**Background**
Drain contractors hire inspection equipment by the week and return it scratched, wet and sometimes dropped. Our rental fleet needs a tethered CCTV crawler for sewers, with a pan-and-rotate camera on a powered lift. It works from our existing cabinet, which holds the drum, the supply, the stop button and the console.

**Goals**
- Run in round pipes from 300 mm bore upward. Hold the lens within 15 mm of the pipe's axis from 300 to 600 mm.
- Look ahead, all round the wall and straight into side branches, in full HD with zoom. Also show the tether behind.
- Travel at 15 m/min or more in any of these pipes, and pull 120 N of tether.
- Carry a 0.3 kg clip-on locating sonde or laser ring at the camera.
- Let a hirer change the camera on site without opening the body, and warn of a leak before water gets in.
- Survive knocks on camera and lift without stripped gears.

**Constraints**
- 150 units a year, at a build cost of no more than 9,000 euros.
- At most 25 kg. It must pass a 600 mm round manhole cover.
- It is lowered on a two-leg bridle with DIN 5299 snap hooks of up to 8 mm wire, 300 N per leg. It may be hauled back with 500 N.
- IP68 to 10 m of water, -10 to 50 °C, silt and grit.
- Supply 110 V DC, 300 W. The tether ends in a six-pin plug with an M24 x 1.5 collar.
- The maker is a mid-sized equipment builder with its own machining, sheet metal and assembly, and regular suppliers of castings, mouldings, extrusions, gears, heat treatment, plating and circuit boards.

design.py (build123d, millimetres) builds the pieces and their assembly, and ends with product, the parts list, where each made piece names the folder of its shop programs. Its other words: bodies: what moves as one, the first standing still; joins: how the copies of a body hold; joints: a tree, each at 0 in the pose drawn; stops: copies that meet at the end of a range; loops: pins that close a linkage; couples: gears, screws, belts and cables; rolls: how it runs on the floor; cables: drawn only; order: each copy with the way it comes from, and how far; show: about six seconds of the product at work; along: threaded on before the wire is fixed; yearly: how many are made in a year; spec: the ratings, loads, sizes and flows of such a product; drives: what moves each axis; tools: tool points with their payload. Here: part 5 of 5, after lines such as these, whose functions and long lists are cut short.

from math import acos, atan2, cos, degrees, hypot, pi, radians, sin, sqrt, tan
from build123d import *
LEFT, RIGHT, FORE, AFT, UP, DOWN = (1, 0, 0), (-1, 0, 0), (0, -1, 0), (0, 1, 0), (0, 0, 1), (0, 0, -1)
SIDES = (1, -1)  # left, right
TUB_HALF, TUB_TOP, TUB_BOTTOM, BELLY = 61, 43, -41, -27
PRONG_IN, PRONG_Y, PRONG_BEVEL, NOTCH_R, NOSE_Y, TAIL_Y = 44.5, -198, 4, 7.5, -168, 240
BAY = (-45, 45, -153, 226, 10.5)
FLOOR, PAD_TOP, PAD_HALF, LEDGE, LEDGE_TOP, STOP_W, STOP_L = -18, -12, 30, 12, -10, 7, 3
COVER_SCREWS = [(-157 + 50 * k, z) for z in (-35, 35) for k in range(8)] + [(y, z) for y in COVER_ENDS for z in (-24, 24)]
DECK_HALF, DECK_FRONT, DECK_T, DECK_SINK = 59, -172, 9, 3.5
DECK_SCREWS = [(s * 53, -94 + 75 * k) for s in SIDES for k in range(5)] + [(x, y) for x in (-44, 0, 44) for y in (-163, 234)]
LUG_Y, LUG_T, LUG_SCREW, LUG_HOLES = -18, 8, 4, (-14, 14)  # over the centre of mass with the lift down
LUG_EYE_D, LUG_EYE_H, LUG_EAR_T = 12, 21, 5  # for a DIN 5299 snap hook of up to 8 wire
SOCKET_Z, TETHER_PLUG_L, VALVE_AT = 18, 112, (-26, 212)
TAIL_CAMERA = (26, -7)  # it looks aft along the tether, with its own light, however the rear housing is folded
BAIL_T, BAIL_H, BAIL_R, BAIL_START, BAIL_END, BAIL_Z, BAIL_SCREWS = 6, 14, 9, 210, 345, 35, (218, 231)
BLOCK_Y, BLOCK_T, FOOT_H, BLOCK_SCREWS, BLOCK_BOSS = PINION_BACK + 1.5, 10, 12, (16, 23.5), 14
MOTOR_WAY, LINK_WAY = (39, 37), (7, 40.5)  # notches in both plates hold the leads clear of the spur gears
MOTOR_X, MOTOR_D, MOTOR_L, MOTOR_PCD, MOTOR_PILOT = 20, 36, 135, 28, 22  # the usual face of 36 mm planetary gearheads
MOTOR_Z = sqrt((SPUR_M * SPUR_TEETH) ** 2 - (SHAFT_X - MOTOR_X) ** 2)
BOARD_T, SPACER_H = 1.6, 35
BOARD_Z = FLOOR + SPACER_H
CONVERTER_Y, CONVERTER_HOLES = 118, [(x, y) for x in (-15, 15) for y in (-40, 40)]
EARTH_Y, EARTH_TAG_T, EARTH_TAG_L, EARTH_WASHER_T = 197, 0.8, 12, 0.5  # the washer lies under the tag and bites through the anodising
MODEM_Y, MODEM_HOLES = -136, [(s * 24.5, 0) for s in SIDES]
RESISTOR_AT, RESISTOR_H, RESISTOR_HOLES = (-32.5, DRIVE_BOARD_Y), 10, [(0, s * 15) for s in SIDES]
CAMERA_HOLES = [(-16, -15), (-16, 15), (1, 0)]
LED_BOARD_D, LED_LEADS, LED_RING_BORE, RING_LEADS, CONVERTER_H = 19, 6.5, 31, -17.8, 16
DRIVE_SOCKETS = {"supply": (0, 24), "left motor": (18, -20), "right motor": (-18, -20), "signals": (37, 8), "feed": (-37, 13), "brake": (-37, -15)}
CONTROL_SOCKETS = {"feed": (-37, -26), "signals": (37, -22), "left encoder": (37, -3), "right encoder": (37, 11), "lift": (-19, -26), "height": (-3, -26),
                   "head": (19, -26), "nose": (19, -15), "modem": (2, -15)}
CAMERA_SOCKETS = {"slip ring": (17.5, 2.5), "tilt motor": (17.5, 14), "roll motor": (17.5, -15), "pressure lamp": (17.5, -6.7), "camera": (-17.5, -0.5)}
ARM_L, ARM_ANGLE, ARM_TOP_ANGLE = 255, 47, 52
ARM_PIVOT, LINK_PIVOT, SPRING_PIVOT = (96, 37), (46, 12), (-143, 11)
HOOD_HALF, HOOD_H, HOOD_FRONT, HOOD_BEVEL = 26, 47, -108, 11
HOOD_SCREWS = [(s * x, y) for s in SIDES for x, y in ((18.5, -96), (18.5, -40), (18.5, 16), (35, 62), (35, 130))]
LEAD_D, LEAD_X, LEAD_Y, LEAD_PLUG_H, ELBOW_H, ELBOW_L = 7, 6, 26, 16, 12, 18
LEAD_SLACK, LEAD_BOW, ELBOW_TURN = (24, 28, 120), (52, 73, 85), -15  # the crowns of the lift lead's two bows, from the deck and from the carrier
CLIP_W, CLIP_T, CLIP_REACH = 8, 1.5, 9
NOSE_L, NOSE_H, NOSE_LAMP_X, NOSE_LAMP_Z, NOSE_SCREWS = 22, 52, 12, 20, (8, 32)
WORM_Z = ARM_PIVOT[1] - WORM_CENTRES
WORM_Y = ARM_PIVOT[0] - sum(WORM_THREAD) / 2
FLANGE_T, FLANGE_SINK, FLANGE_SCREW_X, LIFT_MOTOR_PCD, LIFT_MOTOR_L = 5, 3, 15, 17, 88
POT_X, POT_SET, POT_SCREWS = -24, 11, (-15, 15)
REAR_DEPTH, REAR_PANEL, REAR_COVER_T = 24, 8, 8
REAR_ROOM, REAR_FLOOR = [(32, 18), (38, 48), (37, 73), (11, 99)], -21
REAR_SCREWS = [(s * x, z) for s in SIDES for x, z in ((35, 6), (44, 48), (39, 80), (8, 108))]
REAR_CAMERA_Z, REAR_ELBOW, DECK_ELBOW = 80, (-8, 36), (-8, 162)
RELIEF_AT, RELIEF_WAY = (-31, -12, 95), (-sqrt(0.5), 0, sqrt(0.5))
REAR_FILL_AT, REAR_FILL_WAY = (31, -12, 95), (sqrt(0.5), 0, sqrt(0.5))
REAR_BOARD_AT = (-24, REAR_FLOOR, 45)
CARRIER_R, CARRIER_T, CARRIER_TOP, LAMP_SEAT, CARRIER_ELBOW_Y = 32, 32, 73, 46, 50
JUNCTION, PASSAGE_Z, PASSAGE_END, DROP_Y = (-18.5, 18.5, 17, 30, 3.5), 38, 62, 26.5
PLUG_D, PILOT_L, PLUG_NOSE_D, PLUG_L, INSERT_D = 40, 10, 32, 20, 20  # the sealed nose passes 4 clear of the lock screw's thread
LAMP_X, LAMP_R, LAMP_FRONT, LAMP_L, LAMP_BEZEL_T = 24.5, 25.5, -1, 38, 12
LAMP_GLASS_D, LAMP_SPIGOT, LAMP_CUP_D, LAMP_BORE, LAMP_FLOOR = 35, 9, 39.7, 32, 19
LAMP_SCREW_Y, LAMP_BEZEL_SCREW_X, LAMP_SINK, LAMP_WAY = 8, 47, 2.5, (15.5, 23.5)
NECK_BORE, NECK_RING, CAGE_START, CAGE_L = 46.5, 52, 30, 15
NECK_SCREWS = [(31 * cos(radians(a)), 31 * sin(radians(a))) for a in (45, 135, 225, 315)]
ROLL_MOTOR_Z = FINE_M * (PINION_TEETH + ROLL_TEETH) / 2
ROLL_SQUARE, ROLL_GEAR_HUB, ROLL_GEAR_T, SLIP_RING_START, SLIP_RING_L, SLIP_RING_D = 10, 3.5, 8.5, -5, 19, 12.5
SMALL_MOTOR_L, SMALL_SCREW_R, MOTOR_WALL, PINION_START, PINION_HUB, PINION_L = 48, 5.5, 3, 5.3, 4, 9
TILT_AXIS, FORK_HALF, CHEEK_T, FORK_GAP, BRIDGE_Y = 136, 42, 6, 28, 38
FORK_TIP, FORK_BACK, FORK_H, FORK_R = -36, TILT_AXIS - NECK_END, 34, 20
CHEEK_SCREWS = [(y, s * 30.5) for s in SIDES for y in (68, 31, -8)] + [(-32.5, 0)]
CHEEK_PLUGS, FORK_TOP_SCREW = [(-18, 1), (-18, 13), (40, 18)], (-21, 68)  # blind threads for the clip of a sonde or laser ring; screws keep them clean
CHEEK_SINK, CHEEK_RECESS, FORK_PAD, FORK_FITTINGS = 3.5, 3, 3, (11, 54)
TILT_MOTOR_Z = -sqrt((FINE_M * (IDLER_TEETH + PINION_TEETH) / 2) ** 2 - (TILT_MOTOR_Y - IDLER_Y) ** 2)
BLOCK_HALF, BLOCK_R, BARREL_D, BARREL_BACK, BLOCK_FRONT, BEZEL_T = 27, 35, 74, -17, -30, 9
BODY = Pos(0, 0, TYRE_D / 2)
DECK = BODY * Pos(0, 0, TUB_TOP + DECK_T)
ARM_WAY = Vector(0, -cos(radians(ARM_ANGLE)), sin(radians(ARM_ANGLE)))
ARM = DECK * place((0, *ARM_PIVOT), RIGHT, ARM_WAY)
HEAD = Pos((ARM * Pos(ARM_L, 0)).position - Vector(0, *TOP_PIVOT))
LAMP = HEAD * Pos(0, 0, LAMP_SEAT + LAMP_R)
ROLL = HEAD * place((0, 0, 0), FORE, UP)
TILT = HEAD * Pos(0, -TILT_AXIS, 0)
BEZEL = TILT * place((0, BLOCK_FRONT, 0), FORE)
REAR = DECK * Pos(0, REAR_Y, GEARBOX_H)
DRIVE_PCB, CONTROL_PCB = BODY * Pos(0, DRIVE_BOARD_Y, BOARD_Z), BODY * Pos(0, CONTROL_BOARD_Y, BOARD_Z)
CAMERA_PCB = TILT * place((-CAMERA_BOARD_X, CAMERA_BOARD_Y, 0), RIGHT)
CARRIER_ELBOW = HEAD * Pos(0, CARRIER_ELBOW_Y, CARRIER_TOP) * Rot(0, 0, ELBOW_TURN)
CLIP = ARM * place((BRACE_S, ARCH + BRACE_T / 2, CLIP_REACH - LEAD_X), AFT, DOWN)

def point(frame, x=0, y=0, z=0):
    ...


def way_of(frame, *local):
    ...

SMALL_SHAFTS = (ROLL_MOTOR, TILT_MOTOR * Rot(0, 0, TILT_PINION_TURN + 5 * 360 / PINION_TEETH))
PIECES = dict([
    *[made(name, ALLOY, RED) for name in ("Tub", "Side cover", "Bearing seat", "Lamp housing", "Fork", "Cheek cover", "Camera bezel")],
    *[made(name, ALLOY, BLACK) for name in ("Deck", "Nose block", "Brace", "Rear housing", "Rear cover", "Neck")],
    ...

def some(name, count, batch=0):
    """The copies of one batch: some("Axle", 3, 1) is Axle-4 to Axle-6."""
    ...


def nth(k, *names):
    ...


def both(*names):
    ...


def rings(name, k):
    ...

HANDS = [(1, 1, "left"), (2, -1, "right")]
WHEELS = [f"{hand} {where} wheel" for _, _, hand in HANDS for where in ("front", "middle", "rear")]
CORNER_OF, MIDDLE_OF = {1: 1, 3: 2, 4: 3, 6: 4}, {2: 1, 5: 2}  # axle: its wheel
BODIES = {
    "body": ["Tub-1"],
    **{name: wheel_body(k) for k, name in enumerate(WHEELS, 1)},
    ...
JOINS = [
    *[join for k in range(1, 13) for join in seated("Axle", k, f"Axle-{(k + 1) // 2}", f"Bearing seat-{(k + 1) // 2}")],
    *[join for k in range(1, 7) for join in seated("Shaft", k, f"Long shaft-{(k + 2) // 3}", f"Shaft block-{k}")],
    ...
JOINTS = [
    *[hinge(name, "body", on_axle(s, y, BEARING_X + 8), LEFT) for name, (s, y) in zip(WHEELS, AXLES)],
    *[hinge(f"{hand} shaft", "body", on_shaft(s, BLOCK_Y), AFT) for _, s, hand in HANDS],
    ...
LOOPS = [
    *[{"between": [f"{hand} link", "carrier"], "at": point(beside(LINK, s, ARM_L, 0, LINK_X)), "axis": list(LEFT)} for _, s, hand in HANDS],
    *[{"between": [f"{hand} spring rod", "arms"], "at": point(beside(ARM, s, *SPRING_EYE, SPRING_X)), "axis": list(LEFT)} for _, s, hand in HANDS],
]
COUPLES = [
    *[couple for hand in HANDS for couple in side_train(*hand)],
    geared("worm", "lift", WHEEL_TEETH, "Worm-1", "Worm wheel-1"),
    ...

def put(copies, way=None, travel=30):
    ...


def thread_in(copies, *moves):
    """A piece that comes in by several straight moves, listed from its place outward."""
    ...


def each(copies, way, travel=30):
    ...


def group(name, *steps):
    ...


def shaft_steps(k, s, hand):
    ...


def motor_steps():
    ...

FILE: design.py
def cover_steps(k, s, hand):
    out, inward, axles = (s, 0, 0), (-s, 0, 0), range(3 * k - 2, 3 * k + 1)
    three = lambda name: some(name, 3, k - 1)
    return [
        *[group(f"seat {n}", put(f"Bearing seat-{n}"), put(f"Axle seal-{n}", inward), put(rings("Axle", 2 * n - 1), inward), put(rings("Axle", 2 * n), inward)) for n in axles],
        group(f"{hand} cover", put(f"Side cover-{k}"), *each([three("Seat O-ring"), three("Bearing shim"), *[f"@seat {n}" for n in axles]], out),
              put(some("Seat screw", 12, k - 1), inward), put(three("Axle"), out, 50), put(three("Gear shim"), inward), thread_in(three("Axle key"), (0, 3, 0), (-s * 20, 0, 0)),
              *each([three("Bevel gear"), three("Gear washer"), three("Gear screw")], inward)),
        put(some("Side cover dowel", 2, k - 1), out), put(f"Side cover O-ring-{k}", out), put(f"@{hand} cover", out),
        put(some("Side cover screw", len(COVER_SCREWS), k - 1), out),
    ]


def wheel_steps(k, s, hand):
    out = (s, 0, 0)
    return [
        group(f"{hand} middle wheel", put(f"Middle wheel-{k}"), put(f"Middle tyre-{k}", (-s, 0, 0))),
        *[group(f"rim {n}", put(f"Wheel rim-{n}"), put(f"Tyre-{n}", (-s, 0, 0), 50)) for n in (2 * k - 1, 2 * k)],
        put(f"@{hand} middle wheel", out), put(some("Wheel hub", 2, k - 1), out),
        *each([f"Wheel stud-{k}", some("Wheel washer", 3, k - 1), f"Wheel nut-{k}", some("Wheel screw", 2, k - 1),
               f"@rim {2 * k - 1}", f"@rim {2 * k}", some("Rim screw", 12, k - 1)], out, 60),
    ]


def arm_steps(k, s, hand):
    out, inward, bushes = (s, 0, 0), (-s, 0, 0), some("Pivot bush", 3, k - 1)
    return [
        group(f"{hand} arm", put(f"{hand.title()} arm-1"), put(bushes[0], inward), put(nth(k, "Gas spring tube", "Gas spring rod"), inward), put(f"Pivot pin-{8 + k}", inward)),
        group(f"{hand} link", put(f"Link-{k}"), put(bushes[1:], inward)),
        *each([f"@{hand} arm", f"Arm hub disc-{k}", f"Arm screw-{k}", f"Pivot pin-{6 + k}", f"@{hand} link", f"Pivot pin-{3 * k}"], out),
        thread_in(f"Pivot lock screw-{k}", (0, -14, 0), (s * 40, 0, 0)),
    ]


ORDER = [
    put("Tub-1"),
    *[step for hand in HANDS for step in shaft_steps(*hand)],
    *motor_steps(),
    *[step for hand in HANDS for step in cover_steps(*hand)],
    *each([both("Gear guard"), some("Guard screw", 4), "Tether modem-1", both("Modem screw")], UP, 80),
    thread_in("Braking resistor-1", (20, 0, 0), (0, 0, 80)), put(both("Resistor screw"), UP, 80),
    *each(["Rear camera-2", "Tail socket-1"], AFT),
    *each([*nth(1, "Earth toothed washer", "Earth tag", "Earth screw", "Converter"), some("Converter screw", 4), some("Board spacer", 8), "Drive board-1", "Control board-1", some("Board screw", 8), "Deck O-ring-1"], UP, 80),
    group("lift motor", put("Motor flange-1"), put(nth(1, "Lift motor", "Lift motor shaft"), FORE), put(some("Lift motor screw", 4), AFT)),
    group("worm unit", put("Worm bracket-1"), *each([rings("Worm", 1), "Worm-1", rings("Worm", 2), "@lift motor", both("Flange screw")], FORE, 110), put(both("Bracket dowel"), DOWN)),
    group("nose", put("Nose block-1"), *each([both("Nose window O-ring"), both("Nose window"), both("Nose reflector"), "Nose block O-ring-1"], AFT)),
    group("rear cover", put("Rear cover-1"), *each(["Rear camera-1", "Lead elbow-3"], AFT)),
    group("rear housing", put("Rear housing-1"), put("Relief valve-1", RELIEF_WAY), *each(["Fill valve-4", "Dust cap-3"], REAR_FILL_WAY), put("Pressure board-2", AFT, 40),
          *each(["Rear cover O-ring-1", "@rear cover", some("Rear cover screw", len(REAR_SCREWS)),
                 nth(1, "Torque hinge upper leaf", "Torque hinge lower leaf"), both("Rear housing screw")], AFT, 40)),
    *[group(f"{hand} bush", put(f"Lift bush-{k}"), put(f"Lift bush O-ring-{k}", (-s, 0, 0))) for k, s, hand in HANDS],
    group("hood", put("Hood-1"), put("@left bush", LEFT), put(both("Hood dowel"), DOWN), put("Lead plug-1", UP),
          group("clutch", put("Clutch hub-1"), *each(nth(1, "Worm wheel", "Clutch plate", "Clutch disc spring", "Clutch nut"), LEFT, 40)),
          *each([nth(1, "Lift potentiometer", "Lift potentiometer rotor"), both("Potentiometer screw"), "@clutch"], DOWN, 90),
          # the shaft's right end passes hub and potentiometer bare; its O-ring and then its bush follow from outside
          group("lift shaft", put("Lift shaft-1"), put("Lift shaft O-ring-1", LEFT)), put("@lift shaft", LEFT, 110), *each(["Lift shaft O-ring-2", "@right bush"], RIGHT),
          put(nth(1, "Worm wheel pin", "Potentiometer set screw"), DOWN, 60), *each([both("LED board"), "@nose", both("Nose screw")], FORE, 40)),
    group("deck", put("Deck-1"), *each(["@worm unit", some("Bracket screw", 4), "Hood O-ring-1", "@hood"], UP, 50), put(some("Hood screw", len(HOOD_SCREWS)), DOWN),
          *each(["Anchor bar-1", both("Anchor screw"), "Fill valve-1", "Valve cap-1", "Relief valve-2", "Lead elbow-2"], UP)),
    put("@deck", UP), put(some("Deck screw", len(DECK_SCREWS)), UP),
    thread_in("@rear housing", (0, 0, 60)), put(both("Hinge screw"), AFT),
    *[step for hand in HANDS for step in arm_steps(*hand)],
    put("Brace-1", way_of(ARM, 0, 1, 0)), put(some("Brace screw", 2), LEFT), put(some("Brace screw", 2, 1), RIGHT),
    *each(nth(1, "Lead clip", "Clip screw"), way_of(ARM, 0, 1, 0)),
    group("lamp", put("Lamp housing-1"),
          *each([some("LED board", 2, 1), both("Lamp reflector"), both("Lamp window O-ring"), both("Lamp window"), "Lamp bezel-1", both("Lamp bezel screw")], FORE, 40),
          put("Lamp housing O-ring-1", DOWN)),
    group("carrier", put("Carrier-1"), *each(nth(1, "Pressure board", "Camera socket", "Camera key pin"), FORE, 40), *each(["Fill valve-3", "Dust cap-2"], AFT), *each(["Lead elbow-1", "@lamp", "Lamp screw-1"], UP, 70)),
    put("@carrier", FORE, 90), put(both("Pivot pin"), LEFT), put(["Pivot pin-4", "Pivot pin-5"], RIGHT),
    group("spindle", put("Roll spindle-1"), *each([nth(1, "Slip ring", "Slip ring rotor"), "Camera plug-1", "Spigot O-ring-1", "Spigot O-ring-2"], AFT, 70)),
    group("roll drive", put("Roll cage-1"), put(nth(1, "Camera motor", "Camera motor shaft"), FORE), put(both("Camera motor screw"), AFT),
          put("Camera pinion-1", AFT), put("Pinion set screw-1", UP)),
    group("neck", put("Neck-1"), *each(["Roll seal-1", rings("Roll", 1)], FORE, 60), put("@spindle", AFT, 50),
          *each([*nth(1, "Roll washer", "Roll retainer", "Roll gear", "Roll nut"), "@roll drive", some("Cage screw", 4)], FORE, 80)),
    group("tilt gear", put("Tilt shaft-1"), *each(["Tilt lining-1", "Tilt gear-1", "Tilt lining-2", *nth(1, "Tilt plate", "Tilt disc spring", "Tilt nut")], LEFT),
          put(rings("Tilt", 1), RIGHT), put("Tilt gear O-ring-1", RIGHT)),
    group("trunnion", put("Trunnion-1"), put("Trunnion O-ring-1", LEFT)),
    group("zoom", put("Zoom camera module-1"), put("Zoom bracket-1", DOWN), put(both("Zoom screw"), DOWN)),
    group("bezel", put("Camera bezel-1"), put(some("LED window", 6), FORE),
          *each([*nth(1, "Camera window O-ring", "Camera window", "Window ring", "LED ring board"), some("Window ring screw", 4), "Camera bezel O-ring-1"], AFT)),
    group("camera", put("Fork-1"), put(nth(2, "Camera motor", "Camera motor shaft"), RIGHT, 100),
          *each([some("Camera motor screw", 2, 1), "Camera pinion-2"], LEFT), thread_in("Pinion set screw-2", way_of(SMALL_SHAFTS[1], 6, 0, 0), (20, 0, 0)),
          *each([*nth(1, "Idler pin", "Idler gear", "Pinion steady"), both("Steady screw"), *nth(1, "Tilt seal", "Backing washer")], LEFT),
          *each([*nth(2, "Tilt seal", "Backing washer"), rings("Tilt", 2)], RIGHT),
          put("Camera block-1", FORE, 90), put("@tilt gear", LEFT),
          *[thread_in(copy, (-14, 0, 0), (0, -60, 0)) for copy in nth(1, "Tilt washer", "Tilt screw")], put("@trunnion", RIGHT),
          *each(["@zoom", both("Zoom bracket screw"), "@bezel", some("Camera bezel screw", 4)], FORE, 70),
          *each(["Fill valve-2", "Dust cap-1", "Pressure lamp-1", "Fork top screw-1"], UP), put("Relief valve-3", DOWN),
          put("Neck O-ring-1", AFT), put("@neck", AFT, 40), *[thread_in(screw, (0, 14, 0), way_of(ROLL, u, v)) for screw, (u, v) in zip(some("Neck screw", 4), NECK_SCREWS)],
          *each(["Camera board-1", some("Camera board screw", len(CAMERA_HOLES))], RIGHT),
          *[step for k, s, _ in HANDS for step in each([f"Cheek O-ring-{k}", f"Cheek cover-{k}", some("Cheek screw", len(CHEEK_SCREWS), k - 1),
                                                        some("Cheek blanking screw", len(CHEEK_PLUGS), k - 1)], (s, 0, 0))]),
    put("@camera", FORE, 40), put("Camera lock screw-1", DOWN), thread_in("Socket vent screw-1", (0, 14, 0), (0, 0, -30), (80, 0, 0)),
    put("Tow bail-1", AFT, 50),
    *[step for k, s, _ in HANDS for step in each([some("Bail screw", 2, k - 1), f"Bridle lug-{k}", some("Lug screw", 2, k - 1)], (s, 0, 0))],
    *[step for hand in HANDS for step in wheel_steps(*hand)],
    thread_in("Tether plug-1", (0, 14, 0), (0, 0, -15), (0, 110, 0)),
]


def via(body, frame, *corners):
    return [(body, Vector(point(frame, *corner))) for corner in corners]


def lead(d, colours, *legs):
    """One cable, or several cores side by side, along corners that are rounded to five diameters where the straights leave room."""
    corners, colours = [corner for leg in legs for corner in leg], colours.split(", ")
    runs = [b - a for (_, a), (_, b) in zip(corners, corners[1:])]
    bends = [0, *[tan(radians(a.get_angle(b)) / 2) for a, b in zip(runs, runs[1:])], 0]
    most = [run.length / max(a + b, 1e-6) for run, a, b in zip(runs, bends, bends[1:])]
    side = runs[0].cross(runs[1] if runs[1:] else Vector(UP)).normalized()
    stations = [(*corners[0], runs[0], side)]
    for k, (body, corner) in enumerate(corners[1:-1], 1):
        r, into, out = min(5 * d, most[k - 1], most[k]), runs[k - 1].normalized(), runs[k].normalized()
        crown = corner + (out - into).normalized() * r * (hypot(1, bends[k]) - 1)
        sides = [side.rotate(Axis((0, 0, 0), into.cross(out)), into.get_angle(out) * share) for share in (0, 0.5, 1)]
        for at, way, side in zip((corner - into * r * bends[k], crown, corner + out * r * bends[k]), (into, into + out, out), sides):
            if min((at - other[1]).length for other in (stations[-1], corners[-1])) > 0.3:
                stations.append((body, at, way, side))
    stations.append((*corners[-1], runs[-1], side))
    return [{"d": d, "finish": f"{colour} rubber",
             "through": [[body, point(Pos(at + side * d * (n - (len(colours) - 1) / 2))), point(Pos(way.normalized()))] for body, at, way, side in stations]}
            for n, colour in enumerate(colours)]


def in_bay(*corners):
    return via("body", BODY, *corners)


def in_hood(*corners):
    return via("body", DECK, *corners)


def down_to(frame, socket, level, aside=0, plug=8):
    """Along the bay at that level, and down into a socket of a board."""
    return via("body", frame, (socket[0] + aside, socket[1], level - BOARD_Z), (socket[0] + aside, socket[1], BOARD_T + plug))


def to_control(name, level, aside=0):
    return down_to(CONTROL_PCB, CONTROL_SOCKETS[name], level, aside, 6)


def through_slot(x, y, above, level):
    return in_hood((x, y, above)) + in_bay((x, y, level))


def to_modem(x, level):
    return in_bay((x, MODEM_Y, level), (x, MODEM_Y, FLOOR + 16))


def service_loop(x, name, level, back, aside=0):
    """Aft under the deck and forward again into a socket of the control board: the deck lifts 120 with the plug still in."""
    return in_bay((x, back, level), (CONTROL_SOCKETS[name][0] + aside, back, level)) + to_control(name, level, aside)


def to_camera_board(name, aside=0):
    """Round the board's edge and into a socket that lies along it."""
    u, v = CAMERA_SOCKETS[name]
    return via("fork", CAMERA_PCB, *[(u + out, v + aside, BOARD_T + 1.6) for out in ((8, 2.6) if u > 0 else (-5, -2.6))])


MOTOR_END, RISER_Y, LIFT_MOTOR_END = BLOCK_Y - MOTOR_L, 65.8, WORM_Y - FLANGE_T - LIFT_MOTOR_L

# Rails
#   110 V, 4 A: from the cabinet, whose stop button cuts it and so all drives; tether, tail socket, fused input of the converter.
#   24 V, 16 A: converter, which shuts down on overload, to the drive board (fuse 15 A); from there, behind a 3 A fuse, pin for pin to the control board.
#   The converter takes nothing back. When the wheel motors brake or are hauled, a chopper on the drive board switches the braking resistor on
#   at 27.2 V and off at 25.8 V. It then takes 336 W; the hardest stop gives 290 W for a moment, and hauling 60 W before the tyres slide.
#   12 V, 2 A and 5 V, 2 A: step-down modules on the control board. 3.3 V: a regulator each on the control and the camera board.
# Loads and inputs; each bridge limits its motor's current to the peak torque of that drive
#   Wheel motors, 4.5 A each, limit 7.4 A: a DRV8245 each on the drive board, 10 A plugs; their encoders go to the control board.
#   Together they may draw 9.3 A from the converter, or 8.6 A while lift or camera motors run, which keeps the tether under 300 W.
#   Lift motor, 0.26 A, limit 0.4 A, with encoder, and the lift potentiometer: DRV8871 and inputs of the control board, through the right deck slot.
#   Roll and tilt motors, limits 0.27 and 0.16 A, with encoders: a DRV8871 each on the camera board; 12 V and RS-485 by the lift lead and the slip ring.
#   The roll finds level by the camera board's accelerometer, and the tilt its zero where the barrel meets the fork's bridge.
#   Twin lamp and nose lamps, 24 V, 0.35 A for each pair of boards in series: a MOSFET each on the control board.
#   LED ring and pressure lamp, 12 V: MOSFETs on the camera board.
#   Gas pressure: an absolute sensor each on the control and the camera board, and a pressure board each in carrier and rear housing,
#   which share 12 V and RS-485 with the camera and with the modem.
#   Zoom module and both rear cameras, 12 V: their video pairs plug into the modem in the bow, which has the tether's data pair. There are no mechanical brakes and no fans.
HARNESS = [
    lead(LEAD_D, "#e8641b", in_bay((0, TAIL_Y + 4 + TETHER_PLUG_L, SOCKET_Z), (0, 385, SOCKET_Z)), via("body", Pos(), (0, 470, 3.8), (0, 540, 3.8))),
    # The lift lead has 131 between the hood and the clip, and 155 from there to the carrier. It lies on top of the brace, never under it:
    # as the lift sinks, the first length arches up behind the brace and the second bows out sideways, both at a radius of 3.5 diameters or more.
    [{"d": LEAD_D, "finish": "#1f8fc4 rubber", "through": [
        ["body", point(DECK, LEAD_X, LEAD_Y, HOOD_H + LEAD_PLUG_H), list(UP)],
        ["body", point(DECK, *LEAD_SLACK), list(UP)],
        *[["arms", point(CLIP, CLIP_REACH, s * CLIP_W / 2, LEAD_D / 2 + CLIP_T), list(ARM_WAY)] for s in SIDES],
        ["carrier", point(HEAD, *LEAD_BOW), list(FORE)],
        ["carrier", point(CARRIER_ELBOW, ELBOW_L, 0, ELBOW_H), way_of(CARRIER_ELBOW, *RIGHT)]]}],
    # a loop beside the hinge of the rear housing
    [{"d": 4.5, "finish": "black rubber", "through": [
        *[["body", point(DECK, DECK_ELBOW[0] + ELBOW_L + out, DECK_ELBOW[1] + up / 2, ELBOW_H + up), way] for out, up, way in ((0, 0, list(LEFT)), (28, 20, [0, 0.3, 0.95]))],
        ["rear housing", point(REAR, REAR_ELBOW[0] + ELBOW_L, REAR_COVER_T + ELBOW_H, REAR_ELBOW[1]), list(RIGHT)]]}],
    # in the bay
    lead(2.5, "brown, blue", in_bay((0, BAY[3], SOCKET_Z - 4), (0, 208, SOCKET_Z - 4), (0, 172, -8), (0, CONVERTER_Y + 34, -8))),
    lead(2.5, "green and yellow", in_bay((0, BAY[3], SOCKET_Z - 7), (0, 217.5, SOCKET_Z - 7), (0, 217.5, FLOOR + 2.6), (0, EARTH_Y + EARTH_TAG_L, FLOOR + 2.6))),
    lead(2.5, "red, black", in_bay((0, CONVERTER_Y - 34, -9), (0, RISER_Y, -9), (0, RISER_Y, 40)), down_to(DRIVE_PCB, DRIVE_SOCKETS["supply"], 40, plug=11)),
    *[lead(2, "red, black", in_bay((s * MOTOR_X, MOTOR_END, MOTOR_Z), (s * MOTOR_X, MOTOR_END - 16, MOTOR_Z), (s * 38.3, MOTOR_END - 16, 36.4), (s * 38.3, 78, 36.4)),
           down_to(DRIVE_PCB, DRIVE_SOCKETS[f"{hand} motor"], 38, plug=10)) for _, s, hand in HANDS],
    *[lead(2, "grey", in_bay((s * MOTOR_X, MOTOR_END, MOTOR_Z + 8), (s * MOTOR_X, MOTOR_END - 20, MOTOR_Z + 8), (s * 40.4, MOTOR_END - 20, 38.2), (s * 40.4, 161 - s * 12, 38.2)),
           to_control(f"{hand} encoder", 36)) for _, s, hand in HANDS],
    *[lead(d, colour, down_to(DRIVE_PCB, DRIVE_SOCKETS[name], level, plug=6)[::-1], to_control(name, level))
      for name, d, colour, level in (("feed", 1.8, "red, black", 35), ("signals", 1.3, "grey", 32))],
    lead(2, "red, white", in_bay((*RESISTOR_AT, FLOOR + RESISTOR_H), (*RESISTOR_AT, 8), (-22, 85, 8), (-22, RISER_Y, 8), (-22, RISER_Y, 33), (-30, 72, 33)),
         down_to(DRIVE_PCB, DRIVE_SOCKETS["brake"], 33, plug=10)),
    # to the modem, between the motors
    lead(2, "white", in_bay((-5.5, BAY[3], SOCKET_Z + 4), (-5.5, 214, SOCKET_Z + 4), (-5.5, 196, LINK_WAY[1])), to_modem(-5.5, LINK_WAY[1])),
    lead(2, "yellow", in_hood((*DECK_ELBOW, -8)), in_bay((*DECK_ELBOW, 31), (-8, 212, 31), (-24, 212, 38), (-24, 150, 39), (-7.7, 125, LINK_WAY[1])), to_modem(-7.7, LINK_WAY[1])),
    lead(2.5, "grey", to_control("modem", LINK_WAY[1])[::-1], in_bay((5.7, 135, LINK_WAY[1])), to_modem(5.7, LINK_WAY[1])),
    lead(2, "yellow", in_bay((TAIL_CAMERA[0] - 5, TAIL_Y - 20, TAIL_CAMERA[1]), (TAIL_CAMERA[0] - 5, 208, TAIL_CAMERA[1]), (18, 208, 8), (18, 222.5, 8), (18, 222.5, LINK_WAY[1]),
                             (8.4, 190, LINK_WAY[1])), to_modem(8.4, LINK_WAY[1])),
    # through the hood
    lead(3, "grey", in_hood((LEAD_X + 2, LEAD_Y, HOOD_H - 8), (LEAD_X + 2, LEAD_Y, 27), (LEAD_X + 2, 60, 27), (25, 78, 27)), through_slot(25, 114, 18, 38),
         in_bay((-1, 140, 36)), service_loop(-1, "head", 36, 214)),
    lead(2, "yellow", in_hood((LEAD_X - 2, LEAD_Y, HOOD_H - 8), (LEAD_X - 2, LEAD_Y, 24)), through_slot(3, -40, 24, 37),
         in_bay((3, -148, 37), (3, -148, 8), (-12, -112, 8), (-12, -112, 26)), to_modem(-12, 26)),
    lead(1.4, "red, black, grey", in_hood((0, LIFT_MOTOR_END, WORM_Z), (0, LIFT_MOTOR_END - 12, WORM_Z), (-9, LIFT_MOTOR_END - 12, 29), (-9, 60, 29), (-25, 76, 27), (-25, 88, 20)),
         through_slot(-25, 114, 20, 40), in_bay((-35, 140, 40)), service_loop(-35, "lift", 40, 212)),
    lead(1.1, "red, white, black", in_hood((POT_X, ARM_PIVOT[0] + 11, 45)), through_slot(POT_X, 122, 45, 34), in_bay((-15, 140, 34)), service_loop(-15, "height", 34, 208)),
    *[lead(1, "red, black", in_hood((s * (NOSE_LAMP_X - LED_LEADS), HOOD_FRONT, NOSE_LAMP_Z), (s * (NOSE_LAMP_X - LED_LEADS), -85, NOSE_LAMP_Z), (12, -55, 33 + s),
                                 (12, 64, 33 + s), (29, 76, 33 + s), (29, 88, 18 + s)), through_slot(29, 119 + s, 18 + s, 32 + s), service_loop(29, "nose", 32 + s, 216, s)) for s in SIDES],
    lead(1.1, "red, black, yellow", via("rear housing", REAR, (0, REAR_COVER_T - 20, REAR_CAMERA_Z), (0, -18, REAR_CAMERA_Z), (28, -15, 60), (20, -12, 26),
                                        (REAR_ELBOW[0], -12, REAR_ELBOW[1]), (REAR_ELBOW[0], 0, REAR_ELBOW[1]))),
    lead(0.9, "red, black, grey", via("rear housing", REAR, (REAR_BOARD_AT[0], REAR_FLOOR + BOARD_T, REAR_BOARD_AT[2]), (REAR_BOARD_AT[0], -10, REAR_BOARD_AT[2]),
                                      (REAR_ELBOW[0] - 3.5, -10, REAR_ELBOW[1]), (REAR_ELBOW[0] - 3.5, 0, REAR_ELBOW[1]))),
    # in the carrier
    lead(1.1, "red, black, grey", via("carrier", HEAD, (0, 52, CARRIER_TOP - 8), (0, 52, PASSAGE_Z), (0, DROP_Y - 0.8, PASSAGE_Z + 2), (0, DROP_Y - 0.8, 2))),
    *[lead(0.9, "red, black", via("carrier", HEAD, (s, 53.5, CARRIER_TOP - 8), (s, 53.5, PASSAGE_Z - 1.5), (s, 24.5, PASSAGE_Z - 1.5), (s * LAMP_WAY[0], 24.5, PASSAGE_Z)),
           via("carrier", LAMP, (s * LAMP_WAY[0], 24.5, 0), (s * (LAMP_X - LED_LEADS), LAMP_FLOOR + 1, 0))) for s in SIDES],
    lead(1.1, "red, black, grey", via("carrier", ROLL, (0, 0, 6 - PLUG_L), (0, 0, SLIP_RING_START))),
    lead(0.9, "red, black, grey", via("carrier", HEAD, (0, DROP_Y + 3 - BOARD_T, -3), (0, PLUG_L + 4.5, -3))),  # from the pressure board to the socket's pins
    # in the camera
    lead(1.1, "red, black, grey", via("fork", ROLL, (0, 0, CAGE_START + CAGE_L)), via("fork", TILT, (0, 61.5, 0)), to_camera_board("slip ring")),
    lead(0.9, "red, black, grey", via("fork", TILT, (-6.5, 48.5, ROLL_MOTOR_Z), (-14, 48.5, ROLL_MOTOR_Z), (-27, 61.5, 15)), to_camera_board("roll motor")),
    lead(0.9, "red, black, grey", via("fork", TILT, (FORK_GAP - SMALL_MOTOR_L, 56, TILT_MOTOR_Z), (-23, 56, TILT_MOTOR_Z), (-30, 61.5, -14)), to_camera_board("tilt motor")),
    lead(0.9, "red, black", via("fork", TILT, (-FORK_FITTINGS[0], FORK_FITTINGS[1], FORK_H + FORK_PAD - 10), (-FORK_FITTINGS[0], FORK_FITTINGS[1], 6.7), (-28, 61.5, 6.7)),
         to_camera_board("pressure lamp")),
    *[lead(0.9, colours, to_camera_board("camera", aside)[::-1], via("fork", TILT, (-44, 8.5, 0), (-44, y, 0)), via("camera", TILT, (x, y, 0), *end))
      for colours, aside, x, y, end in (("red, black, yellow", 1.5, -15, 0.5, []), ("red, black", -2.5, -16.2, -0.5, [(RING_LEADS, BLOCK_FRONT, 0)]))],
]

product = {
    "name": "Tethered six-wheel sewer pipe CCTV inspection crawler robot",
    "yearly": 150,
    "pieces": PIECES,
    "bodies": BODIES,
    "joins": JOINS,
    "joints": JOINTS,
    "stops": [{"joint": "rear housing", "at": 0, "between": ["Rear housing-1", "Hood-1"]},
              {"joint": "rear housing", "at": 90, "between": nth(1, "Torque hinge upper leaf", "Torque hinge lower leaf")}],
    "loops": LOOPS,
    "couples": COUPLES,
    "rolls": {"along": list(FORE), "wheels": [[WHEELS[axle_ - 1], f"Tyre-{k}"] for axle_, k in CORNER_OF.items()]},
    "drives": [
        *[{"joint": f"{hand} front wheel", "by": nth(k, "Drive motor", "Drive motor shaft"), "rated": 9, "peak": 14, "speed": 378} for k, _, hand in HANDS],
        {"joint": "lift", "by": nth(1, "Lift motor", "Lift motor shaft"), "rated": 12, "peak": 20, "speed": 4.5},
        {"joint": "camera roll", "by": nth(1, "Camera motor", "Camera motor shaft"), "rated": 1, "peak": 1.5, "speed": 30},
        {"joint": "camera tilt", "by": nth(2, "Camera motor", "Camera motor shaft"), "rated": 0.5, "peak": 1.5, "speed": 30},
    ],
    "tools": [{"on": "Camera bezel-1", "at": point(BEZEL, 0, 20, BEZEL_T), "payload_kg": 0.3}],
    "cables": sum(HARNESS, []),
    "order": ORDER,
    "show": [
        {"light": True, "seconds": 0.3},
        {"move": {"lift": -ARM_ANGLE}, "seconds": 1.2},
        {"move": {"roll": 300}, "seconds": 1.5},
        {"move": {"lift": 0}, "seconds": 1.2},
        {"move": {"camera tilt": -90}, "seconds": 0.8},
        {"move": {"camera roll": 360}, "seconds": 2},
        {"move": {"camera tilt": 0}, "seconds": 0.8},
        {"move": {"lift": -ARM_ANGLE, "rear housing": 90}, "seconds": 1},
    ],
    # Body, camera, carrier with lamp, and rear housing hold nitrogen at 1 bar, whose loss warns of a leak; the seals hold both ways.
    # Each has its own relief valve, which opens at 1.5 bar; only the carrier relies on the one in the filling hose.
    "spec": {"grams": 22000, "size": [272, None, None], "volts": 110, "watts": 300, "ip": 68, "depth_m": 10, "celsius": [-10, 50], "use": "wet, outdoor",
             "loads": [{"on": "Tow bail-1", "newtons": 500, "way": list(AFT), "at": point(BODY, 0, BAIL_END, BAIL_Z)},
                       *[{"on": f"Bridle lug-{k}", "newtons": 300, "way": list(UP), "at": point(BODY, s * (DECK_HALF + LUG_T - LUG_EAR_T / 2), LUG_Y, TUB_TOP + LUG_EYE_H + LUG_EYE_D / 2)} for k, s, _ in HANDS],
                       *[{"in": copy, "bar": 1.5} for copy in nth(1, "Tub", "Fork", "Rear housing", "Carrier")]]},
}
